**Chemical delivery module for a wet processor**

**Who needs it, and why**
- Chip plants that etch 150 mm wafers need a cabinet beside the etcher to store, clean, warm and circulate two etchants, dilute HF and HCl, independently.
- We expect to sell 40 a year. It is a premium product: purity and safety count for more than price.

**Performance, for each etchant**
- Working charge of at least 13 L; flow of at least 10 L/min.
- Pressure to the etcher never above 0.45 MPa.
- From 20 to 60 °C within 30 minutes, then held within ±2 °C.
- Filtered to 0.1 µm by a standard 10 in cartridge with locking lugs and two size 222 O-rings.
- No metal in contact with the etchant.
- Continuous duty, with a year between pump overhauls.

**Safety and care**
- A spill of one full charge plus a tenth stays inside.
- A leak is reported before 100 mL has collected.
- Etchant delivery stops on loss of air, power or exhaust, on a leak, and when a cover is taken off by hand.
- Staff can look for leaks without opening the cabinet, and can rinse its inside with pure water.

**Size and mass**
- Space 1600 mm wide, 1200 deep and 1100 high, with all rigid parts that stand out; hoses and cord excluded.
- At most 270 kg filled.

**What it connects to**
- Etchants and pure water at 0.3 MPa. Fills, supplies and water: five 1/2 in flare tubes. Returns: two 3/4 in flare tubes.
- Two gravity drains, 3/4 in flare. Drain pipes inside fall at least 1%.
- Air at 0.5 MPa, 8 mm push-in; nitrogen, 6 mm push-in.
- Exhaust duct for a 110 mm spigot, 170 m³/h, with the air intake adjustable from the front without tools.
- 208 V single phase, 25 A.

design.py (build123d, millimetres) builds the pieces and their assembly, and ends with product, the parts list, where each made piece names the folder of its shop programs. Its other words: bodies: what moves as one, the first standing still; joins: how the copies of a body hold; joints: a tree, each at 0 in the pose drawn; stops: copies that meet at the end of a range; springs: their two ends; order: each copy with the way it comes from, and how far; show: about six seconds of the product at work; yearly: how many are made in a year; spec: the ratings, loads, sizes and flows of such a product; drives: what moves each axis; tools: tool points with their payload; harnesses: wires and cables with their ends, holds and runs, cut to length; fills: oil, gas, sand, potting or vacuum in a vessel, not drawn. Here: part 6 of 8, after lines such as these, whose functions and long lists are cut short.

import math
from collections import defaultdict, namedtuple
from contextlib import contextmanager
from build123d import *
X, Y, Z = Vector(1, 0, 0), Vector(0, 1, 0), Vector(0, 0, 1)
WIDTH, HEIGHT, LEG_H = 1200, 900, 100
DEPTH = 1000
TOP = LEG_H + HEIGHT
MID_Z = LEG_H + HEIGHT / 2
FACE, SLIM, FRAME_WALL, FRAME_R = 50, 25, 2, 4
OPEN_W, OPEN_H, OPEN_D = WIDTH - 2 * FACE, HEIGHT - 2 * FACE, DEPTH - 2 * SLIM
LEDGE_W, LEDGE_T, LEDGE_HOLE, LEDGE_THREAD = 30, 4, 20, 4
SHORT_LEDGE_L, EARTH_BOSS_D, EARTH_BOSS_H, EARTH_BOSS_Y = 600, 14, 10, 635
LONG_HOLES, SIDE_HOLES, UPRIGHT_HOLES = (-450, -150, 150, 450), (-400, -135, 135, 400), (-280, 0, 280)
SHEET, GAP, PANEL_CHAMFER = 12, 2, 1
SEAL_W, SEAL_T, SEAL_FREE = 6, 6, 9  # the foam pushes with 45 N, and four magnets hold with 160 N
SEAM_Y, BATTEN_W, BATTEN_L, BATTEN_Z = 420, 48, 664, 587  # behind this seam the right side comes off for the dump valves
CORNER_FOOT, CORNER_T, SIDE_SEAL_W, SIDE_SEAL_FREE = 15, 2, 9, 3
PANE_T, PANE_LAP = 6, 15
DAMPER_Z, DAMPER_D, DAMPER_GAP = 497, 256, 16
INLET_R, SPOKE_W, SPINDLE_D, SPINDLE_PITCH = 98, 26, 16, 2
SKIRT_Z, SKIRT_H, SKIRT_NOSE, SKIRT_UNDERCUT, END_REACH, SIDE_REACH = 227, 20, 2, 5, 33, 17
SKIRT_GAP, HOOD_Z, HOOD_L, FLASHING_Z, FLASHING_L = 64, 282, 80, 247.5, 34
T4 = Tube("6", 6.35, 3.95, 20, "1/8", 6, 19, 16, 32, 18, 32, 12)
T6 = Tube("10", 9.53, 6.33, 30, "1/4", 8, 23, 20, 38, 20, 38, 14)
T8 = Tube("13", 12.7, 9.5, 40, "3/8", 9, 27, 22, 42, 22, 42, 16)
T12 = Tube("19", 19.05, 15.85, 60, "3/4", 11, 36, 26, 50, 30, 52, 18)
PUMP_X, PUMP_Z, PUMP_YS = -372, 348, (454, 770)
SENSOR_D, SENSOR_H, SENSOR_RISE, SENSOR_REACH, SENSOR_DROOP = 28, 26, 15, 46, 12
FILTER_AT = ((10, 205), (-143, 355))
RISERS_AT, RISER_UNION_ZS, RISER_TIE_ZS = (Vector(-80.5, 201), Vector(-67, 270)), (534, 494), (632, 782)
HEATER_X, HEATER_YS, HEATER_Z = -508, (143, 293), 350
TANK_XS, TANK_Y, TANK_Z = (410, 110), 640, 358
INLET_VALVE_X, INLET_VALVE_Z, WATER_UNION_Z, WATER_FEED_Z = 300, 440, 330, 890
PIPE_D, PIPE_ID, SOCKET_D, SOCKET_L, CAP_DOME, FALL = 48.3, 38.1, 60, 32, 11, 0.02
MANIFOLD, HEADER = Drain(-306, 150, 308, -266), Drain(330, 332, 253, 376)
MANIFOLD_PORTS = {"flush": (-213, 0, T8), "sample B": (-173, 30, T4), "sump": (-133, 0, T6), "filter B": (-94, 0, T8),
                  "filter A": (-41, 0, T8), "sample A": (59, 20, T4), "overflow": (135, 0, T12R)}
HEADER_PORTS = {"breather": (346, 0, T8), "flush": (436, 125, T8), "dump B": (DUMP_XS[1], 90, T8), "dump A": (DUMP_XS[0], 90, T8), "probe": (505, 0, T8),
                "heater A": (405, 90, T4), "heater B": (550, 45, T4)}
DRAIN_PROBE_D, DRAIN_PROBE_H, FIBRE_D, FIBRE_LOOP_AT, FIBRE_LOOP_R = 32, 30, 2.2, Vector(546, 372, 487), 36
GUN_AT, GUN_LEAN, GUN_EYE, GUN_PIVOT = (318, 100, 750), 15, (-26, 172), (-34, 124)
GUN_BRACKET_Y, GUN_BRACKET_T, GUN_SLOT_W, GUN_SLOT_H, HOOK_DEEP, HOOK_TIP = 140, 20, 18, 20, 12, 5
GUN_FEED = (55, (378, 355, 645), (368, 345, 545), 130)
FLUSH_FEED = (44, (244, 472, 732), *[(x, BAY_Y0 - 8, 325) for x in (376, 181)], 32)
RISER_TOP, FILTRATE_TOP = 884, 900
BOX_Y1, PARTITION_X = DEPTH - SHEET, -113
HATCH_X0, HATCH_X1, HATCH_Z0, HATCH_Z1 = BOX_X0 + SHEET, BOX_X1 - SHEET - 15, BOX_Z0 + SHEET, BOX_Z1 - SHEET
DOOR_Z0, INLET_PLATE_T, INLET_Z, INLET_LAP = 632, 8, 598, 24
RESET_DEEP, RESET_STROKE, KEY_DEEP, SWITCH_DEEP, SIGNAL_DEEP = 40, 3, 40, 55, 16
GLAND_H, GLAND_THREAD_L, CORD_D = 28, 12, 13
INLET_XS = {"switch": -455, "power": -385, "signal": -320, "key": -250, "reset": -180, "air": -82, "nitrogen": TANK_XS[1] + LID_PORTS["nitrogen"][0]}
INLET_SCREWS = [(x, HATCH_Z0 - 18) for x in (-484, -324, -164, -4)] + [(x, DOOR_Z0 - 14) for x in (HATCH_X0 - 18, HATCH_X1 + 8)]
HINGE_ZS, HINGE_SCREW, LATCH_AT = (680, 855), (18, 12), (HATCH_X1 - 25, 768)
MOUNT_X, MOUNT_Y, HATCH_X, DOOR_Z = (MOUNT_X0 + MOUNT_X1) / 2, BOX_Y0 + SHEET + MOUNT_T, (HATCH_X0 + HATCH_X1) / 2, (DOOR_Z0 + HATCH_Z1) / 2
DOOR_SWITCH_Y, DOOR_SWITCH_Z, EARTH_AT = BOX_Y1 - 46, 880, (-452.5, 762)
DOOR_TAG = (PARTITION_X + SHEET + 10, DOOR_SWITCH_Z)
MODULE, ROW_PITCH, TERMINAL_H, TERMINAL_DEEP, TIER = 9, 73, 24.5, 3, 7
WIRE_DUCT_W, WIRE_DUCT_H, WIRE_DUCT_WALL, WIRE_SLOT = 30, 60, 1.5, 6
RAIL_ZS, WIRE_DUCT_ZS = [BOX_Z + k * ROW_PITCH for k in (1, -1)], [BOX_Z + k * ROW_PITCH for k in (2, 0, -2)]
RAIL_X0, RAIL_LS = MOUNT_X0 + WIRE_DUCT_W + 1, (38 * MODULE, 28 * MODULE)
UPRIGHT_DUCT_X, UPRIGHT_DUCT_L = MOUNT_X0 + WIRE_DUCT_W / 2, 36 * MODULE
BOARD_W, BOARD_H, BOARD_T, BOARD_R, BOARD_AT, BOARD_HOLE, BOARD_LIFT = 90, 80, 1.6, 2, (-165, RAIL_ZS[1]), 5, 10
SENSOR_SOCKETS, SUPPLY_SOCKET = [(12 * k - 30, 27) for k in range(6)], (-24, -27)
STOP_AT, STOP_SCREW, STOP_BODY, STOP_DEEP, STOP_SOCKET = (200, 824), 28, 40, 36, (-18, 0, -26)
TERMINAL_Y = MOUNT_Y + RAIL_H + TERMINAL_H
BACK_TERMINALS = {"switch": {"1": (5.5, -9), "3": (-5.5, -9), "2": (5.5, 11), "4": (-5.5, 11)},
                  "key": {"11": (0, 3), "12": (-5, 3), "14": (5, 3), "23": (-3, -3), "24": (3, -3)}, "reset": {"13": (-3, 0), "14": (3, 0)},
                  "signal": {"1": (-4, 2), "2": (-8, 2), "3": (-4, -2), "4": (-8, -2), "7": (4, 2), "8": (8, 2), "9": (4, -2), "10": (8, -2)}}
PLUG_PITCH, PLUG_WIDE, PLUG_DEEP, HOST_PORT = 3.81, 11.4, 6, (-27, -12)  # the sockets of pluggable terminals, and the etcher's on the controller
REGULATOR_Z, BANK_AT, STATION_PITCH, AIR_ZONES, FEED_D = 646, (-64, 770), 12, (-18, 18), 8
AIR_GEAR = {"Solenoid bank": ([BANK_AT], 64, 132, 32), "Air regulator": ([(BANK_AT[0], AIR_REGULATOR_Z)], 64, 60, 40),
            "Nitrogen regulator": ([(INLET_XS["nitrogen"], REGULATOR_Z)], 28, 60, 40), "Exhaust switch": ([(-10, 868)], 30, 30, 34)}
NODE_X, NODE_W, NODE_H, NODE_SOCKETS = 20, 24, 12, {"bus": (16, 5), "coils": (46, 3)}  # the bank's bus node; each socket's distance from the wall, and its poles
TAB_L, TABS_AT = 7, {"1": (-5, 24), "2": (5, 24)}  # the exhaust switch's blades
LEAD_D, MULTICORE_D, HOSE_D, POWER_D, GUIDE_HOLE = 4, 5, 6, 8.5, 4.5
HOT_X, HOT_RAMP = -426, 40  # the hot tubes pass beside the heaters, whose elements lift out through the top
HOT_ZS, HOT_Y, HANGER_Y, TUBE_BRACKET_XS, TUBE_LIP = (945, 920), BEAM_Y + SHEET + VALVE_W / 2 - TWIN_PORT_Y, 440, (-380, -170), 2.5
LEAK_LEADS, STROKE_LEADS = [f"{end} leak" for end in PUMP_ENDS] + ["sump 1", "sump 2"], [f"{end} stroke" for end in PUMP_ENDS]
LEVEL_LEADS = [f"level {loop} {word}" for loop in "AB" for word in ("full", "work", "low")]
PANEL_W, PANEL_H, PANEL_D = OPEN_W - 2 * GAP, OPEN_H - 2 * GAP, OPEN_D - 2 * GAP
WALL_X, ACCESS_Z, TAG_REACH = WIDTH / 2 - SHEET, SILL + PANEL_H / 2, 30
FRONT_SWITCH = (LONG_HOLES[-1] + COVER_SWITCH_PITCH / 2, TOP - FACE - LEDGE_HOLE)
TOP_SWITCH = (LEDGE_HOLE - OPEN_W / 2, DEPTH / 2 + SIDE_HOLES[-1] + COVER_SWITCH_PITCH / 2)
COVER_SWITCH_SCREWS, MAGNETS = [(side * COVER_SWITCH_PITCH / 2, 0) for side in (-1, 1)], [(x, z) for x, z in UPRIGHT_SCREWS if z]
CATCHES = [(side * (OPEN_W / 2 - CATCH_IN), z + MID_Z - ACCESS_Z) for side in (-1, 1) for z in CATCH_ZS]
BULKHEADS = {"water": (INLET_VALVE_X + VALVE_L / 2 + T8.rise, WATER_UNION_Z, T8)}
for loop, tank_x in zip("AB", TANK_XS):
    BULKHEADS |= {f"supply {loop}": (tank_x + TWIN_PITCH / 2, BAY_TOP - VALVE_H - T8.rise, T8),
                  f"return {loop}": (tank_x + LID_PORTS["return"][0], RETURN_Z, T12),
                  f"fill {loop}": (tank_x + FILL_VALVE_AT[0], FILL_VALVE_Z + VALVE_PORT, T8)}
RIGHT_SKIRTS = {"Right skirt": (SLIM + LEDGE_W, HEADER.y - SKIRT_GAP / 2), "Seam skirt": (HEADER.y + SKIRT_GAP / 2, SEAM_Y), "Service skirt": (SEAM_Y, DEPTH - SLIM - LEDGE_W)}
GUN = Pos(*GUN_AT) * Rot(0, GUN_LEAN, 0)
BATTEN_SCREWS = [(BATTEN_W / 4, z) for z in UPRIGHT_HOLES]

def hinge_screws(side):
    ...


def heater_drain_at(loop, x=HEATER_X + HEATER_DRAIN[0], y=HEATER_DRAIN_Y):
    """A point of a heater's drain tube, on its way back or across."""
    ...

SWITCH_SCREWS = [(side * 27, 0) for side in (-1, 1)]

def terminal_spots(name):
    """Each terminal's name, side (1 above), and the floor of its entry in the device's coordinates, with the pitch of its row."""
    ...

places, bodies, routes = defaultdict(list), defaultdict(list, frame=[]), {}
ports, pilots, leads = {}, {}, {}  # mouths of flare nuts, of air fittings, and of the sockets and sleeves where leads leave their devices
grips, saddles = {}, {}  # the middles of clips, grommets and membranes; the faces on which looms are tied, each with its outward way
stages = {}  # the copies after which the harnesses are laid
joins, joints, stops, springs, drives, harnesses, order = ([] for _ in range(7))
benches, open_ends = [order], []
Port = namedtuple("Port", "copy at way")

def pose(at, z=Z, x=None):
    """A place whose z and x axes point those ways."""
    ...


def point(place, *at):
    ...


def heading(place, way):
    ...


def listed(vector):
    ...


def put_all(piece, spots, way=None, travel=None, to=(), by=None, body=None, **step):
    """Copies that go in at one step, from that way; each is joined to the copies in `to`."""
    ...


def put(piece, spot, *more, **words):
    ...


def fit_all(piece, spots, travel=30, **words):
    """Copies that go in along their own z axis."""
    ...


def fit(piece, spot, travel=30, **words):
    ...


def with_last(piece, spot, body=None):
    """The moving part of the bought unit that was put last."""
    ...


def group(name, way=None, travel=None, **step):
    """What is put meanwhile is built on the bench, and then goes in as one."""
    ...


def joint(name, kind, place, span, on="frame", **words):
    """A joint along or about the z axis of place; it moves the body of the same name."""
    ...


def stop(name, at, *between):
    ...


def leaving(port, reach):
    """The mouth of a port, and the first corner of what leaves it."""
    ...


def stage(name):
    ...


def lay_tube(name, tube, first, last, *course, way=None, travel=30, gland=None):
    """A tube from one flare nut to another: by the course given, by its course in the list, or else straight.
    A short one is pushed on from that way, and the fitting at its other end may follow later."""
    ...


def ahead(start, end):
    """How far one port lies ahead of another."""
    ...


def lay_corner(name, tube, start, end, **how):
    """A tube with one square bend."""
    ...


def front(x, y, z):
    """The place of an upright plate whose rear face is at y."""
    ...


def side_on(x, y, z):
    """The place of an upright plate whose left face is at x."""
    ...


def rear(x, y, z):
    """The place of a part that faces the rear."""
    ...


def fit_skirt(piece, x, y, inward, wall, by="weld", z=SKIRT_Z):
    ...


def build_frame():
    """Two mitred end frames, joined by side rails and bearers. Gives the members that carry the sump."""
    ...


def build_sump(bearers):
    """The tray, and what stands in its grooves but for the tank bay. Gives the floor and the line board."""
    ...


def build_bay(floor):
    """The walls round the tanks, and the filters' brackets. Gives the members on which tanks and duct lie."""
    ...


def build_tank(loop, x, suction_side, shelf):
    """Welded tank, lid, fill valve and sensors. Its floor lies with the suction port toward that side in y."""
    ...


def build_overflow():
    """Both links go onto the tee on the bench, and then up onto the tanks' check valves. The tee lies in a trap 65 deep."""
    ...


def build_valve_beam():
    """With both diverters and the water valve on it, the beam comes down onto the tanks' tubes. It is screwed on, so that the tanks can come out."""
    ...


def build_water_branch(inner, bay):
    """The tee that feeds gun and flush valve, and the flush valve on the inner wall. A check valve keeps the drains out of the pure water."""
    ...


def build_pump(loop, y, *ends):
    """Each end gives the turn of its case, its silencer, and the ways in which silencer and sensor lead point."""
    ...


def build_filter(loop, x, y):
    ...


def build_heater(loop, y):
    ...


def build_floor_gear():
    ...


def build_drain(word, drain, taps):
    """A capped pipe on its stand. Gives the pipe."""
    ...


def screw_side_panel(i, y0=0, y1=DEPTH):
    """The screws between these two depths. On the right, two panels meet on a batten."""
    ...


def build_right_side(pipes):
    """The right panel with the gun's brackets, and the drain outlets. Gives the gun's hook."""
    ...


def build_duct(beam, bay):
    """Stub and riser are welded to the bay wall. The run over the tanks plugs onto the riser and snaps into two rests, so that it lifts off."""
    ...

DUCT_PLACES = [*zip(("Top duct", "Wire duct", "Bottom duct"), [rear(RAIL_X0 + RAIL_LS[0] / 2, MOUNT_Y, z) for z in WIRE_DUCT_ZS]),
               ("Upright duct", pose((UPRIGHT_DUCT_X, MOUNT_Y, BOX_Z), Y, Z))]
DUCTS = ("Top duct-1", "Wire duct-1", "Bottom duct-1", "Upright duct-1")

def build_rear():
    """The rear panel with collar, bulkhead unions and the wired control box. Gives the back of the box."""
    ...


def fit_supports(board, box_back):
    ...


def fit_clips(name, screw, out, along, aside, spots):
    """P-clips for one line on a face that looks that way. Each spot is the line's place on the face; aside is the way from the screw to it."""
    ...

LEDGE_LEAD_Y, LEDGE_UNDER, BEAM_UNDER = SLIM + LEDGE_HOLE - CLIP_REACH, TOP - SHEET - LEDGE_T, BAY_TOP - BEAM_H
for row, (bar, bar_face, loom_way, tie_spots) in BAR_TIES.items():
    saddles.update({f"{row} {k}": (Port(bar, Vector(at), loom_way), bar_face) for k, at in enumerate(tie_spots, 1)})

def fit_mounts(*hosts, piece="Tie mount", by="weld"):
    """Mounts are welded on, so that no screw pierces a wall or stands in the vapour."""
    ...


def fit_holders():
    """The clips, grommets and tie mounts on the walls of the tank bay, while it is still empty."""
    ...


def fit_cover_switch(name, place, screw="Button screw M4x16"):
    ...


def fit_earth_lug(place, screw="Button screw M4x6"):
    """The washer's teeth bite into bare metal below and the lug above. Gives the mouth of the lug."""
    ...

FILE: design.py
def build_inlets():
    at = {name: rear(x, DEPTH + INLET_PLATE_T, INLET_Z) for name, x in INLET_XS.items()}
    put("Inlet plate", front(HATCH_X, DEPTH + INLET_PLATE_T, INLET_Z), Y, 20)
    fit_all("Button screw M4x16", [rear(x, DEPTH + INLET_PLATE_T, z) for x, z in INLET_SCREWS], 20)
    for piece, name in (("Power gland", "power"), ("Signal socket", "signal"), ("Air inlet", "air"), ("Nitrogen inlet", "nitrogen")):
        fit(piece, at[name], 20)
    lock = fit("Key switch", at["key"], 50)
    joint("service key", "hinge", at["key"], [0, 90], holds_by=[lock, with_last("Service key", at["key"], "service key")])
    reset, button = fit("Reset switch", at["reset"], 50), with_last("Reset button", at["reset"], "reset")
    joint("reset", "slide", at["reset"], [-RESET_STROKE, 0], holds_by="hand")  # its own spring returns it
    stop("reset", -RESET_STROKE, button, reset)
    switch = fit("Main switch", at["switch"], 60)
    joint("main switch", "hinge", at["switch"], [0, 90], holds_by=[switch, with_last("Switch handle", at["switch"], "main switch")])
    fit_all("Button screw M4x12", [at["switch"] * Pos(u, v, 4) for u, v in SWITCH_SCREWS], 35)


def build_door():
    latch = pose((LATCH_AT[0], DEPTH, LATCH_AT[1]), Y, X)
    with group("door", turn={"at": [HATCH_X1, BOX_Y1, DOOR_Z], "axis": [0, 0, 1], "angle": -8}, path=[[-20, 3, 0], [0, 100, 0]]):
        door = put("Control door", front(HATCH_X, DEPTH, DOOR_Z), body="door")
        fit("Cover tag", front(DOOR_TAG[0], BOX_Y1, DOOR_TAG[1]), 10, body="door")
        housing, insert = fit("Latch housing", latch, body="door"), with_last("Latch insert", latch, "latch")
        put("Latch cam", latch * Pos(0, 0, -SHEET - 3.1), -Y, 10, body="latch")
        fit("Button screw M4x6", front(LATCH_AT[0], BOX_Y1 - 3.1, LATCH_AT[1]), 10, body="latch")
    for z in HINGE_ZS:
        put("Hinge leaf", Pos(HATCH_X0, DEPTH + 5, z), Y, 20)
        with_last("Hinge wing", Pos(HATCH_X0, DEPTH + 5, z), "door")
    for side, body in ((-1, None), (1, "door")):
        fit_all("Button screw M4x12", [rear(x, DEPTH + 4, z) for x, z in hinge_screws(side)], 15, body=body)
    joint("door", "hinge", Pos(HATCH_X0, DEPTH + 5, DOOR_Z), [0, 165], after={"latch": 90}, holds_by="hand")
    stop("door", 0, door, "Box partition-1")
    joint("latch", "hinge", latch, [0, 90], "door", holds_by=[housing, insert])


def lay_riser(loop, at, union_z):
    """From the pump to a union, at which it comes off for service, and on over the filter's head. Gives the upper tube."""
    middle, out = at + Z * union_z, ports[f"pump {loop} out"].at
    union = put("Union 13", Pos(middle), -Y, 30)
    ports[f"riser {loop} in"], ports[f"riser {loop} out"] = (Port(union, middle + way * T8.straight, way) for way in (-Z, Z))
    lay_tube(f"Discharge tube {loop}", T8, f"pump {loop} out", f"riser {loop} in", at.X - out.X, ahead(f"riser {loop} in", f"pump {loop} out"))
    return lay_tube(f"Riser tube {loop}", T8, f"riser {loop} out", f"filter {loop} in", *[RISER_TOP - ports[end].at.Z for end in (f"riser {loop} out", f"filter {loop} in")])


def lay_heater_drains():
    """A's tube dips under heater B's cock."""
    for loop, dip, last in (("A", [heater_drain_at("A", y=HEATER_YS[1] - 12)], 40), ("B", [], 14)):
        corners = heater_drain_at(loop), heater_drain_at(loop, ports[f"header heater {loop}"].at.X)
        lay_tube(f"Heater drain tube {loop}", T4, f"heater {loop} drain", f"header heater {loop}", 10, *dip, *corners, last)


def lay_loop(loop, high):
    """The etchant's way from the tank and back, and its drains. The hot tube crosses the cabinet at that height."""
    filtrate = f"filter {loop} out", f"heater {loop} in"
    heater, diverter = ports[f"heater {loop} out"].at, ports[f"diverter {loop}"].at
    lay_tube(f"Suction tube {loop}", T12, f"suction {loop}", f"pump {loop} in")
    lay_tube(f"Filtrate tube {loop}", T8, *filtrate, *[FILTRATE_TOP - ports[end].at.Z for end in filtrate])
    lay_tube(f"Hot tube {loop}", T8, f"heater {loop} out", f"diverter {loop}", high - HOT_RAMP - heater.Z, (HOT_X, heater.Y, high), (HOT_X, HOT_Y, high), high - diverter.Z)
    lay_tube(f"Bleed tube {loop}", T4, f"filter {loop} bleed", f"lid {loop} bleed")
    lay_tube(f"Tank drain tube {loop}", T8, f"tank drain {loop}", f"dump {loop} in")
    lay_tube(f"Dump tube {loop}", T8, f"dump {loop} out", f"header dump {loop}")
    lay_tube(f"Bowl drain tube {loop}", T8, f"filter {loop} drain", f"drain filter {loop} in")
    lay_tube(f"Waste tube {loop}", T8, f"drain filter {loop} out", f"manifold filter {loop}")
    lay_tube(f"Sample tube {loop}", T4, f"filter {loop} sample", f"manifold sample {loop}")


def lay_water():
    """The feeds of gun and flush valve come over the tanks side by side."""
    lay_tube("Water feed tube", T8, "inlet water out", "water in", *[WATER_FEED_Z - ports[end].at.Z for end in ("inlet water out", "water in")])
    (reach, brow, *to_gun), (flush_reach, over, *to_flush) = GUN_FEED, FLUSH_FEED
    knee = leaving(ports["water tee out"], reach)[1]
    slope = Vector(brow) - knee
    beside = slope.cross(Z).normalized() * (T6.d + 0.1)
    feeds = [lay_tube("Gun feed tube", T6, "water tee out", "gun union", reach, brow, *to_gun),
             lay_tube("Flush feed tube", T6, "water tee branch", "flush in", flush_reach, over, knee + beside, knee + beside + slope * 0.75, *to_flush)]
    put("Feed tie", pose(knee + beside / 2 + slope * 0.4, slope, beside), to=feeds, by="tie", in_place="tied")
    lay_tube("Manifold flush tube", T8, "flush manifold out", "manifold flush")
    offset = ports["flush header out"].at - ports["header flush"].at
    lay_tube("Header flush tube", T8, "flush header out", "header flush", offset.Z + FALL * offset.X)

def lay_tubes():
    risers = [lay_riser(*riser) for riser in reversed([*zip("AB", RISERS_AT, RISER_UNION_ZS)])]
    put_all("Riser tie", [pose((RISERS_AT[0] + RISERS_AT[1]) / 2 + Z * z, Z, RISERS_AT[1] - RISERS_AT[0]) for z in RISER_TIE_ZS], to=risers, by="tie", in_place="tied")
    for course in zip("AB", HOT_ZS):
        lay_loop(*course)
    lay_heater_drains()
    lay_corner("Vent tube B", T8, "lid B vent", "duct B")
    lay_corner("Sump tube", T6, "sump pump", "manifold sump")
    lay_tube("Overflow tube", T12, "overflow tee branch", "manifold overflow")
    lay_water()


def hang_gun(hook):
    gun = put("Spray gun", GUN, to=[hook], by="rests", path=[[0, 0, HOOK_TIP + 1.5], [0, -40, 0], [0, 0, -70], [0, -200, 0]])
    pivot = GUN * Pos(GUN_PIVOT[0], 0, GUN_PIVOT[1]) * Rot(90, 0, 0)
    with_last("Gun lever", pivot, "gun lever")
    joint("gun lever", "hinge", pivot, [0, 12], holds_by="hand")  # the gun's own spring returns it
    put("Coiled hose", Pos(*GUN_AT), to=[gun, ports["gun union"].copy], by="clamp", in_place="threaded")


def dress_frame():
    """Cover switches, earth lug, seals and magnets."""
    ledge_y = SHEET + SEAL_T
    fit_cover_switch("front", pose((FRONT_SWITCH[0], ledge_y + LEDGE_T, FRONT_SWITCH[1]), Y, X))
    fit_cover_switch("top", pose((*TOP_SWITCH, LEDGE_UNDER), -Z, Y))
    leads["earth"] = fit_earth_lug(pose((TOP_SWITCH[0], EARTH_BOSS_Y, LEDGE_UNDER - EARTH_BOSS_H), -Z, Y), "Button screw M4x10")  # lacquered over once it is tested
    fit_clips("ledge", "Button screw M4x6", -Z, -X, -Y, [(x, LEDGE_LEAD_Y, LEDGE_UNDER) for x in LONG_HOLES[-2::-1]])
    fit_mounts("Side rail-2", "Long ledge-3", piece="Adhesive mount", by="glue")
    for number, i in ((1, -1), (2, 1)):
        fit("Long seal", front(0, ledge_y, ACCESS_Z + i * (PANEL_H - SEAL_W) / 2), to=[f"Long ledge-{number}"], by="glue")
        fit("Upright seal", front(i * (PANEL_W - SEAL_W) / 2, ledge_y, ACCESS_Z), to=[f"Upright ledge-{number}"], by="glue")
    fit_all("Panel magnet", [front(x, ledge_y, MID_Z + z) for x, z in MAGNETS])


def fit_flashings():
    """Flashings and corner angles are bedded in sealant on the frame once the sump has passed. The flashings lap over the ends of the skirts."""
    corners = [(i, y, inward, setback) for y, inward, setback in ((0, Y, SHEET + SEAL_T), (DEPTH, -Y, SHEET)) for i in (-1, 1)]
    for number, (i, y, inward, setback) in enumerate(corners, 1):
        for member, x, deep in (("Upright ledge", (OPEN_W - FLASHING_L - 0.5) / 2, setback + LEDGE_T), ("Post", (OPEN_W + FLASHING_L) / 2, SLIM)):
            fit_skirt("Corner flashing", i * x, y + inward.Y * deep, inward, f"{member}-{number}", "glue", FLASHING_Z)
        heel = pose((i * (WALL_X - GAP - CORNER_T), y + inward.Y * SLIM, MID_Z), (X * i).cross(inward), X * i)
        angle = put("Corner angle", heel, X * i, 30, [f"Post-{number}"], "glue")
        fit("Side seal", pose(point(heel, CORNER_T, LEDGE_W - SIDE_SEAL_W / 2, 0), X * i, Y), to=[angle], by="glue")


def close_box():
    """The ducts are covered once the cabinet's leads lie in them. The inlet plate's cables pass over the lowest cover."""
    for (piece, place), duct in zip(DUCT_PLACES, DUCTS):
        cover = "Upright duct cover" if piece == "Upright duct" else "Wire duct cover"
        fit(cover, place * Pos(0, 0, WIRE_DUCT_H), 100, to=[duct], by="clamp")  # it snaps over barbs on the fingers
    build_inlets()
    stage("inlets")
    build_door()


def close_cabinet():
    window = front(0, SHEET, DAMPER_Z)
    with group("service panel", X, 40):
        fit_skirt("Service skirt", WALL_X, sum(RIGHT_SKIRTS["Service skirt"]) / 2, -X, put("Service panel", side_on(WALL_X, DEPTH / 2, MID_Z)), "glue")
    screw_side_panel(1, y0=SEAM_Y)
    fit_all("Button screw M4x20", [side_on(WIDTH / 2, SEAM_Y + y, BATTEN_Z + z) for y, z in BATTEN_SCREWS])
    with group("left panel", -X, 40):
        fit_skirt("Left skirt", -WALL_X, DEPTH / 2, X, put("Left panel", side_on(-WIDTH / 2, DEPTH / 2, MID_Z)))
        place = pose((-WIDTH / 2, *STOP_AT), -X, -Y)
        station, button = fit("Stop station", place), with_last("Stop button", place, "emergency stop")
        fit_all("Button screw M4x12", [place * Pos(0, i * STOP_SCREW, 4) for i in (-1, 1)], 50)
    leads["stop"] = Port(station, point(place, *STOP_SOCKET), Y)
    joint("emergency stop", "slide", place * Pos(0, 0, 4), [-4, 0], holds_by=[station, button])
    stop("emergency stop", -4, button, station)
    screw_side_panel(-1)
    stage("left panel")
    with group("top panel", Z, 30):
        put("Top panel", Pos(0, DEPTH / 2, TOP - SHEET), body="top panel")
        fit("Cover tag", pose((TOP_SWITCH[0] + TAG_REACH, TOP_SWITCH[1], TOP - SHEET), -Z), 10, body="top panel")
    joint("top panel", "slide", Pos(0, DEPTH / 2, TOP), [0, 300], loose=True)  # it is pushed up from inside, once the access panel is off
    with group("access panel", -Y, 80):
        panel = put("Access panel", front(0, SHEET, ACCESS_Z), body="access panel")
        pane = put("Window", window * Pos(0, 0, -PANE_T), Y, 20, [panel], "glue", "access panel")
        put("Front skirt", Pos(0, SHEET, SKIRT_Z), Y, 20, [panel], "glue", "access panel")
        fit_all("Catch pin", [rear(x, SHEET, ACCESS_Z + z) for x, z in CATCHES], 15, to=[panel], by="glue", body="access panel")
        fit_all("Panel striker", [rear(x, SHEET, MID_Z + z) for x, z in MAGNETS], 10, body="access panel")
        fit("Cover tag", rear(FRONT_SWITCH[0], SHEET, FRONT_SWITCH[1] - TAG_REACH), 10, body="access panel")
        spindle = fit("Damper spindle", window, 50, body="damper")
        knob = fit("Damper knob", window, 15, to=[spindle], by="glue", body="damper")
        disc = put("Damper disc", window * Pos(0, 0, -2 * PANE_T - DAMPER_GAP), Y, 20, body="damper")
        fit("Damper hub", rear(0, SHEET + 2 * PANE_T + DAMPER_GAP, DAMPER_Z), 15, body="damper")
    shut = 360 * DAMPER_GAP / SPINDLE_PITCH
    joint("access panel", "slide", front(0, SHEET, ACCESS_Z), [0, 400], loose=True)  # drawn forward onto its catch pins, it is taken by its edges and lifted off
    joint("damper", "screw", window, [0, shut], "access panel", pitch=SPINDLE_PITCH)
    stop("damper", 0, knob, pane)
    stop("damper", shut, disc, pane)


BOARD_PLACE = rear(BOARD_AT[0], MOUNT_Y + BOARD_LIFT, BOARD_AT[1])


def build_module():
    """All that stands on the sump is fitted on the bench, and slides into the frame from the left."""
    for name, (x, z, tube) in BULKHEADS.items():
        ports[f"{name} union"] = Port(None, Vector(x, DEPTH - tube.straight, z), -Y)
    bearers = build_frame()
    dress_frame()
    with group("sump", path=[[0, 0, LEDGE_W + 5], [-WIDTH - 50, 0, 0]]):
        floor, board = build_sump(bearers)
        shelf, inner, bay = build_bay(floor)
        fit_holders()
        build_floor_gear()
        for loop, x, suction_side in zip("AB", TANK_XS, (-1, 1)):
            build_tank(loop, x, suction_side, shelf)
        build_overflow()
        beam = build_valve_beam()
        build_water_branch(inner, bay)
        build_pump("A", PUMP_YS[0], (0, "Throttle silencer", -Y, heading(Rot(0, -SENSOR_DROOP, 0), -X)), (-60, "Silencer", Y, -Z))
        build_pump("B", PUMP_YS[1], (60, "Silencer", Y, -Z), (-60, "Silencer", Y, -Z))
        for loop, y in zip("AB", HEATER_YS):
            build_heater(loop, y)
        for loop, at in zip("BA", reversed(FILTER_AT)):
            build_filter(loop, *at)
    fit_flashings()
    build_duct(beam, bay)
    header = build_drain("header", HEADER, HEADER_PORTS)
    hook = build_right_side([build_drain("manifold", MANIFOLD, MANIFOLD_PORTS), header])
    for loop in "AB":
        lay_tube("Supply tube", T8, f"supply {loop} out", f"supply {loop} union", way=Y)
        lay_tube("Fill tube", T8, f"fill {loop} union", f"fill {loop} in", way=Y)
    fit_supports(board, build_rear())
    lay_tubes()
    hang_gun(hook)
    stage("cabinet")
    close_box()
    close_cabinet()
    joins.extend([tube, ports[port].copy, "clamp"] for tube, port in open_ends if ports[port].copy)


build_module()


#
# Supplies
#   208 V single phase, 25 A, from the fab: cord 3 x 6, gland, main switch, mains terminals X1. Wires are of 6 mm2 as far as the breakers, and so are the main earths.
#   24 V, 2.5 A, from the power supply T1 behind the 2 A breaker Q3, with its minus earthed: controller A1, relays K4 and K5, sensors, leak board, solenoids.
#     Ways 1 to 12 of the signal terminals X3 share it out: their levels a (0 V) and b (24 V) are bridged. The thinnest core behind it bears 2.7 A.
#   Clean dry air, 0.5 MPa, 300 L/min: air inlet, twin regulator (pilots; pumps, 0.3 MPa), solenoid bank.
#   Nitrogen, 5 L/min: nitrogen inlet, purge regulator, both tank lids.
#   Exhaust, 170 m3/h at -110 Pa: damper, cabinet, collar. Pure water and etchant, 0.3 MPa: bulkhead unions, then a spring-shut valve each.
# Loads
#   Heaters A and B, 9.6 A each: 13 A breaker Q1 or Q2, contactor K1, solid-state relay K2 or K3, heater terminals X2; one cable 3 x 2.5 each.
#   Their Pt100 and thermostats: limit relay K4, in series with the contactor's coil; one screened cable each.
#   15 valves, 2 pumps and the sump pump: 20 solenoids of 21 mA, on the controller's CAN bus; lines of 4 and 6.
#   6 level and 4 stroke sensors and the drain probe's amplifier: X3, then the controller's inputs. 2 temperature, 2 flow and 2 pressure sensors: its analogue inputs.
#   4 pump probes and 2 sump sensors: leak board. Its relay and the exhaust switch lie in series in the supply of the safety relay K5.
#   Stop button, three cover switches and the etcher's interlock: one contact of each in both channels of K5, which drops contactor and solenoids.
#     With the etcher's plug out, both are open. Its commands come by RS-485 through the same socket.
#   Reset button: in series with the contactor's mirror contact into the monitored start of K5. A chain that closes again starts nothing until it is pressed.
#   Sump pump, the dump, flush, filter-drain and recirculation valves and the water inlet form a second supply zone of the bank.
#     The key switch feeds it from K5 (run), or through the stop button's third contact (service):
#     so a spill is pumped out, a leaking tank dumped and a heater vented while the chain is open, and pumps, heaters, fills and supplies stay dead.
TAGS = {"X1": "Mains terminals-1", "X2": "Heater terminals-1", "X3": "Signal terminals-1", "Q1": "Heater breaker-1", "Q2": "Heater breaker-2", "Q3": "Control breaker-1",
        "K1": "Contactor-1", "K2": "Solid-state relay-1", "K3": "Solid-state relay-2", "K4": "Limit relay-1", "K5": "Safety relay-1", "T1": "Power supply-1", "A1": "Controller-1"}
FIELD_SIDES = {"X2": 1, "X3": -1}  # cables land on this side of the through terminals, and the plate's own wires on the other

# Wires, cables and hoses: kind, diameter, the radius to which they are laid, and the colours of their cores
Lead = namedtuple("Lead", "kind d bend colours", defaults=[()])
MAINS, EARTH = Lead("6 mm2 black", 4.8, 13), Lead("6 mm2 green-yellow", 4.8, 13)
HEATING, AUXILIARY, BOND = Lead("2.5 mm2 black", 3.7, 10), Lead("1.5 mm2 black", 3, 8), Lead("1.5 mm2 green-yellow", 3, 8)
PLUS, MINUS, CONTROL, RETURN = Lead("0.75 mm2 blue", 2.4, 7), Lead("0.75 mm2 white", 2.4, 7), Lead("0.5 mm2 blue", 1.8, 5), Lead("0.5 mm2 white", 1.8, 5)
DIN_47100 = ("white", "brown", "green", "yellow", "grey", "pink")
CORD = Lead("3x6 rubber cable 600 V", CORD_D, 70, ("brown", "black", "green-yellow"))
HEATER_CABLE = Lead("3x2.5 FEP cable 600 V", POWER_D, 32, CORD.colours)
SENSOR_CABLE = Lead("black 3x0.25 FEP cable", LEAD_D, 16, ("brown", "blue", "black"))
PUMP_CABLE = SENSOR_CABLE._replace(kind="white 3x0.25 FEP cable")
PILOT_HOSE, GAS_HOSE, FEED_HOSE = Lead("white PFA hose 4x2.5", LEAD_D, 24), Lead("white PFA hose 6x4", HOSE_D, 36), Lead("PU hose 8x6", FEED_D, 40)
FIBRE = Lead("white PFA-sheathed fibre", FIBRE_D, FIBRE_LOOP_R)
# How far each kind of plug or terminal stands out of its socket
STAND_OFF = {"M8": 30, "M12": 40, "M17": 52, "JST": 2.8, "pluggable": 10, "ferrule": 5, "spade": 12}
ANGLED_PLUGS = {"M12": (24, 7.5), "M17": (31.2, 10.5)}  # where the cable leaves: along the socket, and across it
BOARD_SOCKET_H, CORD_STRIP, SPRING_BACK = 7, 10, 2.5  # where it has room, a free line bends so much wider than it may
CORD_COURSE = [*[(INLET_XS["power"], y, INLET_Z) for y in (1050, 1130)], *[(x, y, CORD_D / 2) for x, y in ((INLET_XS["power"], 1130), (400, 1130), (400, 1420), (-450, 1420))]]

# Depths in the ducts: mains wires lie at the back, 24 V and signals at the front, and the wires come in between them
MAINS_LANES, CONTROL_LANES, CABLE_LANES = ([TERMINAL_Y + y for y in depths] for depths in ((-15, -20, -25), (12, 14.5, 17, 10), (23, 18, 13, 8)))
lanes_taken = defaultdict(list)
# In the upright duct each of these harnesses is bundled, so that mains and signals keep apart: its offset, its depth, and the heights at which it gathers and parts
DUCT_BUNDLES = {"Plate mains": (0, 865, (811,)), "Plate controls": (-6, 895, (820,)), "Air side": (4, 897, (815, 655)), "Safety loom": (-6, 895, (640,))}


def multicore(cores):
    return Lead(f"grey {cores}x0.14 cable", *((LEAD_D, 16) if cores < 5 else (MULTICORE_D, 20)), DIN_47100)


def screened(cores, what="FEP"):
    """Its drain wire counts as the last core."""
    return Lead(f"grey {cores}x0.14 screened {what} cable", *((LEAD_D, 24) if cores < 5 else (MULTICORE_D, 29)), (*DIN_47100[:cores - 1], "bare"))


def rounded(corners, radius):
    """The points and the length of a course whose corners are bent to that radius, or as near to it as their spacing allows."""
    legs = [b - a for a, b in zip(corners, corners[1:])]
    halves = [math.radians(a.get_angle(b)) / 2 for a, b in zip(legs, legs[1:])]
    setbacks = [0, *[radius * math.tan(half) for half in halves], 0]
    room = [leg.length / max(a + b, leg.length) for leg, a, b in zip(legs, setbacks, setbacks[1:])]
    points, length = [], sum(leg.length for leg in legs)
    for k, half in enumerate(halves):
        corner, before, after, r = corners[k + 1], legs[k].normalized(), legs[k + 1].normalized(), radius * min(room[k:k + 2])
        if half > 0.01:
            points += [corner - before * r * math.tan(half), corner + (after - before).normalized() * r * (1 / math.cos(half) - 1), corner + after * r * math.tan(half)]
            length -= 2 * r * (math.tan(half) - half)
    return [p for p, before in zip(points, [corners[0], *points]) if min((p - before).length, (p - corners[-1]).length) > 1], length


def duct_of(corners):
    """The duct that holds most of a course, if one does; a short link only dips into it."""
    spots = [a + (b - a).normalized() * step for a, b in zip(corners, corners[1:]) for step in range(0, round((b - a).length), 4)]
    half = WIRE_DUCT_W / 2
    counts = [*[sum(RAIL_X0 < p.X < RAIL_X0 + RAIL_LS[0] and abs(p.Z - z) < half and p.Y < MOUNT_Y + WIRE_DUCT_H for p in spots) for z in WIRE_DUCT_ZS],
              sum(abs(p.X - UPRIGHT_DUCT_X) < half for p in spots)]
    return {"in": duct for duct, count in zip(DUCTS, counts) if 2 * count > len(spots) > 25}


class Harness:
    """Ends, holds and runs of one harness. Courses are given from the device toward the box; lines that pass the same two holds share the run between them."""

    def __init__(self, name, laid):
        self.entry = {"name": name, "after": stages[laid], "ends": {}, "holds": {}, "runs": [], "wires": [], "cables": []}
        self.mouths, self.breakouts, self.courses, self.passing, self.pushed_in = {}, {}, {}, defaultdict(list), defaultdict(int)

    def end(self, name, port, by, deep=0, **words):
        self.entry["ends"][name] = {"on": port.copy, "by": by, "at": listed(port.at - port.way * deep), "out": listed(port.way), **words}
        self.mouths[name], self.pushed_in[name] = (port.at + port.way * STAND_OFF.get(by.split()[0], 0), port.way), deep
        return name

    def lead(self, line, *course, **words):
        """Ends and holds by name, and the corners between them."""
        marks = [k for k, item in enumerate(course) if isinstance(item, str)]
        for first, last in zip(marks, marks[1:]):
            corners, lines, how = self.courses.setdefault((course[first], course[last]), ([Vector(c) for c in course[first + 1:last]], [], words))
            lines.append(line)
            self.passing[course[last]].append(line.d)

    def cable(self, line, first, last, *cores):
        """Each core is a net, its pins at the first and the last end, and its current."""
        self.entry["cables"].append({"kind": line.kind, "d": line.d, "from": first, "to": last})
        if cores:
            self.entry["cables"][-1]["cores"] = [[net, str(a), str(b), colour, amps] for (net, a, b, amps), colour in zip(cores, line.colours)]

    def hold(self, name):
        """The middle and the way of the bundle where it is tied, in a clip, or at a breakout."""
        if name in saddles:
            ((copy, face, way), out), sizes = saddles[name], self.passing[name]
            at = face + out * math.hypot(*sizes) * (0.6 if sizes[1:] else 0.5)
        else:
            copy, at, way = (grips | self.breakouts)[name]
        self.entry["holds"][name] = {**({"tie" if name in saddles else "by": copy} if copy else {}), "at": listed(at), "along": listed(way)}
        return at, way

    def corners(self, first, last):
        """A run leaves and meets its ends and holds along their ways."""
        between, lines, _ = self.courses[first, last]
        start, out = self.mouths.get(first) or self.hold(first)
        end, way = (self.mouths[last][0], -self.mouths[last][1]) if last in self.mouths else self.hold(last)
        bend, corners = max(line.bend for line in lines), [start, *between, end]
        for at, along, toward, place in ((start, out, corners[1], 1), (end, -way, corners[-2], -1)):
            if along.get_angle(toward - at) > 6:
                corners.insert(place, at + along * min(bend, (toward - at).length * (0.5 if between else 0.3)))
        return corners, bend

    def __enter__(self):
        return self

    def __exit__(self, *_):
        for (first, last), (_, _, how) in self.courses.items():
            corners, bend = self.corners(first, last)
            points, length = rounded(corners, bend if how.get("dressed") else SPRING_BACK * bend)
            length += self.pushed_in[first] + self.pushed_in[last]
            if how.get("dressed"):
                points, how = corners[1:-1], how | duct_of(corners)
            self.entry["runs"].append({"via": [first, round(length + 0.05, 1), *[[round(v, 1) for v in p] for p in points], last], **how})
        harnesses.append({word: value for word, value in self.entry.items() if value})


def terminal(tag, pin, field=False):
    """The entry of one terminal of a rail device."""
    piece, number = TAGS[tag].rsplit("-", 1)
    for name, side, at, _ in terminal_spots(piece):
        if name == pin and (tag not in FIELD_SIDES or (side == FIELD_SIDES[tag]) == field):
            return Port(TAGS[tag], point(places[piece][int(number) - 1], *at), Z * side)


def slot_x(x):
    return RAIL_X0 + MODULE * ((x - RAIL_X0) // MODULE + 0.5)


def duct_at(z):
    return min(WIRE_DUCT_ZS, key=lambda duct_z: abs(duct_z - z))


def turn_in(line, port):
    """Where a line from that terminal turns into the duct: so deep that it bends behind the fingers. A single wire leans toward the middle of its slot."""
    x, z = port.at.X, duct_at(port.at.Z + port.way.Z * WIRE_DUCT_W)
    return Vector(x if line.colours else (x + slot_x(x)) / 2, port.at.Y, z + port.way.Z * min(line.bend - 10, 9))


def lane(line, duct, first, last, depths):
    """The first depth and offset in a duct that is free between two stations."""
    low, high = sorted((first, last))
    beside = [(y, offset, d) for a, b, y, offset, d in lanes_taken[duct] if a < high and low < b]
    y, offset = next((y, offset) for y in depths for offset in (0, -2.5, 2.5, -5, 5, -7.5, 7.5, -10, 10)
                     if all(math.hypot(y - v, offset - u) >= (d + line.d) / 2 for v, u, d in beside))
    lanes_taken[duct].append((low, high, y, offset, line.d))
    return y, offset


def along_duct(line, start, end, depths):
    """The corners at which a line joins and leaves its lane in a level duct. A short hop needs none."""
    z, run_in = duct_at(start.Z), math.copysign(1.5 * line.bend + 18, end.X - start.X)
    if abs(end.X - start.X) < 2 * abs(run_in) + line.bend:
        return []
    y, offset = lane(line, z, start.X, end.X, sorted(depths[:3] + MAINS_LANES, key=lambda y: abs(y - start.Y)) if z == WIRE_DUCT_ZS[2] else depths)  # the lowest duct has no mains
    return [Vector(x, y, z + offset) for x in (start.X + run_in, end.X - run_in)]


def duct_bundle(loom, onward):
    """The breakouts of that harness in the upright duct, and its depth and offset there."""
    offset, y, zs = DUCT_BUNDLES[loom.entry["name"]]
    loom.breakouts = {f"breakout {k}": Port(None, Vector(UPRIGHT_DUCT_X + offset, y, z), onward) for k, z in enumerate(zs, 1)}
    return list(loom.breakouts), (y, offset)


def through_ducts(loom, line, start, end, depths):
    """The corners and breakouts from one point in the ducts to another. The upright duct joins the others; a line that starts close to it enters on a slant."""
    if start.X >= RAIL_X0 and duct_at(start.Z) == duct_at(end.Z):
        return [start, *along_duct(line, start, end, depths), end]
    onward = Z * math.copysign(1, end.Z - start.Z)
    held, (y, offset) = duct_bundle(loom, onward) if loom.entry["name"] in DUCT_BUNDLES else ([], lane(line, "upright", start.Z, end.Z, [min(start.Y, depths[3])]))
    knee, elbow = (Vector(UPRIGHT_DUCT_X + offset, y, duct_at(p.Z)) for p in (start, end))
    if start.X < RAIL_X0:
        corners = [start]
    elif start.X - knee.X < 3 * line.bend:
        corners = [start - onward * 14, knee + onward * 10]
    else:
        corners = [start, *along_duct(line, start, knee, depths), knee]
    return [*corners, *held, elbow, *along_duct(line, elbow, end, depths), end]


def link(loom, net, first, last, line, amps):
    """A single wire between two terminals such as "K1:A1", with a ferrule at each end."""
    entries = [terminal(*name.split(":")) for name in (first, last)]
    a, b = (turn_in(line, port) for port in entries)
    corners = through_ducts(loom, line, a, b, MAINS_LANES if line.d >= BOND.d else CONTROL_LANES)
    if entries[0].way != entries[1].way and (a - b).length < 2.5 * line.bend:  # straight across the duct
        corners = [Vector(p.X, p.Y, duct_at(p.Z)) - port.way * 9 for p, port in zip((a, b), entries)]
    loom.lead(line, loom.end(first, entries[0], "ferrule"), *corners, loom.end(last, entries[1], "ferrule"), dressed=True)
    loom.entry["wires"].append([net, f"{first}.1", f"{last}.1", line.kind, amps])


def cores_end(loom, name, entries, by="ferrule"):
    """The cores of a cable fan out to their terminals. Gives the end's name and its middle."""
    middle = next(iter(entries.values()))._replace(at=sum((port.at for port in entries.values()), Vector()) / len(entries))
    return loom.end(name, middle, by, pins={pin: listed(port.at) for pin, port in entries.items()}), middle


def land(loom, tag, pins):
    """A cable's end on a rail device."""
    return cores_end(loom, f"{tag}:{pins[0]}-{pins[-1]}", {pin: terminal(tag, pin, True) for pin in pins})


def to_terminals(loom, line, device, course, tag, *cores):
    """From a hold or end, by corners that finish in a duct, to the terminals that the cores name."""
    end, port = land(loom, tag, [core[2] for core in cores])
    corners = through_ducts(loom, line, Vector(course[-1]), turn_in(line, port), CABLE_LANES)
    loom.lead(line, *course[:-1], *corners, end, dressed=True)
    loom.cable(line, device, end, *cores)


def inside(name):
    """From a line's membrane to the first duct."""
    _, at, way = grips[f"{name} entry"]
    if way == -X:
        return f"{name} entry", (PARTITION_X - 20, at.Y, at.Z - 4.5)
    return f"{name} entry", (RAIL_X0 if abs(at.Z - duct_at(at.Z)) < 10 else UPRIGHT_DUCT_X, at.Y, at.Z)


def board_plug(loom, ref, socket):
    """A socket of the leak board, and the corners from it through the nearest slot of the duct."""
    at, way = point(BOARD_PLACE, *socket, BOARD_T + BOARD_SOCKET_H), Z if socket[1] > 0 else -Z
    loom.entry["ends"][ref] = {"board": "Leak board-1", "ref": ref, "fitted_in_place": True, "keyed": "marker sleeve with the socket's number"}
    loom.mouths[ref] = at + Y * STAND_OFF["JST"], Y
    over = Vector(at.X, CABLE_LANES[0], at.Z)
    return [over, turn_in(SENSOR_CABLE, Port(None, over + X * 1.5 * (slot_x(at.X) - at.X), way))]


def plug(loom, name, by, **words):
    """The end of a cable at the device that it serves."""
    return loom.end(name, leads[name], by, **({} if by == "lead" else {"keyed": "marker sleeve; its branch reaches no other socket"}), **words)


def angled_plug(loom, name, by, toward):
    (high, reach), way = ANGLED_PLUGS[by.split()[0]], toward.normalized()
    loom.mouths[plug(loom, name, by, exit=listed(way))] = leads[name].at + leads[name].way * high + way * reach, way
    return name


def switching_sensor(loom, name, line, way):
    """A three-wire sensor on its way of the signal terminals."""
    to_terminals(loom, line, name, inside(name), "X3", ("24V", 1, f"{way}b", 0.02), ("0V", 3, f"{way}a", 0.02), (name, 4, f"{way}c", 0.005))


def analogue_sensor(loom, name):
    """The screen is earthed at the controller only."""
    k, cores = ANALOGUE.index(name) + 1, {"pressure": (("supply", 1, "a", 0.02), ("signal", 2, "b", 0.02)),
                                          "flow": (("supply", 1, "a", 0.08), ("signal", 2, "b", 0.02), ("return", 3, "c", 0.06)),
                                          "temperature": (("feed", 1, "a", 0.001), ("sense", 3, "b", 0), ("return", 4, "c", 0.001))}[name.split()[0]]
    line = ANALOGUE_CABLE._replace(kind=screened(len(cores) + 1).kind, colours=[M12_COLOURS[pin - 1] for _, pin, *_ in cores] + ["bare"])
    to_terminals(loom, line, name, inside(name), "A1", *[(f"{name} {word}", pin, f"{k}{level}", amps) for word, pin, level, amps in cores], ("screen", 5, f"{k}s", 0))


def chain_cores(name):
    """The two contacts of one link of the safety chain."""
    k, way = list(CHAIN).index(name), CHAIN[name]
    return [(f"chain {channel + 1}-{k + side}", 2 * channel + side + 1, f"{way + channel}{'ab'[side]}", 0.03) for channel in (0, 1) for side in (0, 1)]


SWITCHING = [*STROKE_LEADS, *LEVEL_LEADS, "drain level"]  # in the order of their ways and inputs
ANALOGUE = [f"{word} {loop}" for word in ("pressure", "flow", "temperature") for loop in "AB"]
ANALOGUE_CABLE, M12_COLOURS = screened(4), ("brown", "white", "blue", "black")
CHAIN = {"etcher": 15, "stop": 17, "front switch": 19, "top switch": 21, "door switch": 23}  # the first of each link's two ways


def wire_mains():
    """From the mains terminals to both heaters' terminals and the power supply."""
    with Harness("Plate mains", "plate") as loom:
        for breaker, level, amps in (("Q1", "a", 9.6), ("Q2", "b", 9.6), ("Q3", "c", 0.4)):
            for pole in (1, 2):
                link(loom, f"L{pole}", f"X1:{pole}{level}", f"{breaker}:{2 * pole - 1}", MAINS, amps)
        for loop, breaker, relay, k in (("A", "Q1", "K2", 0), ("B", "Q2", "K3", 4)):
            for net, first, last in (("L1 fused", f"{breaker}:2", f"K1:{k + 2}"), ("L2 fused", f"{breaker}:4", f"K1:{k + 4}"), ("L1 safe", f"K1:{k + 1}", f"{relay}:L1"),
                                     ("L1", f"{relay}:T1", f"X2:{loop}1"), ("L2", f"X2:{loop}2", f"K1:{k + 3}")):
                link(loom, f"heater {loop} {net}", first, last, HEATING, 9.6)
        link(loom, "control L1", "Q3:2", "T1:L", AUXILIARY, 0.4)
        link(loom, "control L2", "Q3:4", "T1:N", AUXILIARY, 0.4)
        for first, last, line in (("X1:PE3", "X2:PE6", EARTH), ("X2:PE5", "T1:PE", BOND), ("X1:PE2", "A1:FE", BOND), ("X2:PE4", "T1:M2", BOND)):
            link(loom, "PE", first, last, line, 0)
        earth, lug = terminal("X1", "PE1"), leads["plate"]
        loom.lead(EARTH, loom.end("X1:PE1", earth, "ferrule"), (lug.at.X, earth.at.Y, lug.at.Z),
                  loom.end("plate", lug._replace(copy="Mounting plate-1"), "ring M4", drawn=lug.copy), dressed=True)
        loom.entry["wires"].append(["PE", "X1:PE1.1", "plate.1", EARTH.kind, 0])

def wire_controls():
    """24 V, the safety circuit and the controller's signals."""
    with Harness("Plate controls", "plate") as loom:
        link(loom, "24V", "T1:P1", "X3:12b", PLUS, 1.8)
        link(loom, "0V", "T1:M1", "X3:12a", MINUS, 2)
        link(loom, "24V", "T1:P2", "K5:13", CONTROL, 0.2)
        for way, (load, amps) in enumerate((("A1:L", 0.6), ("K4:A1", 0.08), ("K4:23", 0.005), ("K5:23", 0.21), ("K5:33", 0.21), ("X3:14a", 0.1), ("X3:17c", 0.21), ("X3:26a", 0.005)), 1):
            link(loom, "24V", f"X3:{way}b", load, CONTROL, amps)
        for way, (load, amps) in enumerate((("A1:M", 0.6), ("K1:A2", 0.2), ("K2:A2", 0.015), ("K3:A2", 0.015), ("K4:A2", 0.08), ("K5:A2", 0.1), ("X3:27c", 0.42)), 1):
            link(loom, "0V", f"X3:{way}a", load, RETURN, amps)
        for way, name in enumerate(SWITCHING, 1):
            link(loom, name, f"X3:{way}c", f"A1:I{way}", CONTROL, 0.005)
        for channel in (1, 2):
            points = [f"K5:S{channel}1", *[f"X3:{way + channel - 1}{level}" for way in CHAIN.values() for level in "ab"], f"K5:S{channel}2"]
            for k, ends in enumerate(zip(points[::2], points[1::2])):
                link(loom, f"chain {channel}-{k}", *ends, CONTROL, 0.03)
        for net, first, last, amps in (("exhaust good", "X3:14b", "X3:12c", 0.1), ("dry", "X3:13a", "K5:A1", 0.1),
                                       ("start", "K5:S33", "K1:21", 0.02), ("start ready", "K1:22", "X3:28a", 0.02), ("reset", "X3:28b", "K5:S34", 0.02),
                                       ("heat allowed", "K5:14", "K4:11", 0.2), ("contactor coil", "K4:14", "K1:A1", 0.2),
                                       ("run zone", "K5:24", "X3:27a", 0.21), ("run feed", "K5:34", "X3:25b", 0.21),
                                       ("service feed", "X3:18c", "X3:25c", 0.21), ("service zone", "X3:25a", "X3:27b", 0.21),
                                       ("chain closed", "K5:Y32", "A1:I12", 0.005), ("limits good", "K4:24", "A1:I13", 0.005), ("key at service", "X3:26b", "A1:I14", 0.005),
                                       ("heat A", "A1:Q1", "K2:A1", 0.015), ("heat B", "A1:Q2", "K3:A1", 0.015)):
            link(loom, net, first, last, CONTROL, amps)
    with Harness("Leak board supply", "plate") as loom:
        to_terminals(loom, multicore(4), "J7", ["J7", *board_plug(loom, "J7", SUPPLY_SOCKET)], "X3",
                     ("VIN>24V", 1, "12b", 0.15), ("GND>0V", 2, "12a", 0.15), ("CHAIN_IN>exhaust good", 3, "12c", 0.1), ("CHAIN_OUT>dry", 4, "13a", 0.1))


def wire_air_side():
    """The cables of bank, exhaust switch and door switch pass the partition's top window."""
    bank, switch, window_x, z = places["Solenoid bank"][0], places["Exhaust switch"][0], PARTITION_X - 20, WIRE_DUCT_ZS[0]
    cores = {"bus": ("A1", screened(5, "twisted-pair CAN"), ("bus 0V", 1, "CG", 0.06), ("bus 24V", 5, "CV", 0.06),
                     ("CAN L", 2, "CL", 0.03), ("CAN H", 4, "CH", 0.03), ("screen", 3, "CS", 0)),
             "coils": ("X3", multicore(3), ("run zone", 1, "27a", 0.21), ("service zone", 2, "27b", 0.21), ("0V", 3, "27c", 0.42))}
    with Harness("Air side", "box") as loom:
        for name, (out, poles) in NODE_SOCKETS.items():
            at, (tag, line, *wires) = point(bank, NODE_X, AIR_GEAR["Solenoid bank"][2] / 2 + NODE_H, out), cores[name]
            loom.end(name, Port("Solenoid bank-1", at, Z), f"pluggable {PLUG_PITCH} {poles}", row=listed(Y))
            to_terminals(loom, line, name, [name, (at.X, at.Y, z + 6), (window_x, at.Y, z + 6)], tag, *wires)
        tabs = {pin: Port("Exhaust switch-1", point(switch, AIR_GEAR["Exhaust switch"][1] / 2, *spot), -X) for pin, spot in TABS_AT.items()}
        name, _ = cores_end(loom, "exhaust switch", tabs, "spade 4.8")
        to_terminals(loom, multicore(2), name, [name, (-80, 873, z), (window_x, 873, z)], "X3", ("24V", 1, "14a", 0.1), ("exhaust good", 2, "14b", 0.1))
        name = plug(loom, "door switch", "lead")
        loom.lead(multicore(4), name, (-55, 972, DOOR_SWITCH_Z), "box roof 1")
        to_terminals(loom, multicore(4), name, ["box roof 1", (-55, 898, 896), (-90, 898, z), (window_x, 898, z)], "X3", *chain_cores(name))


def back_entries(name, copy, deep, pins):
    place = rear(INLET_XS[name], DEPTH + INLET_PLATE_T, INLET_Z)
    return {str(pin): Port(copy, point(place, *BACK_TERMINALS[name][str(pin)], TERMINAL_DEEP - deep), -Y) for pin in pins}
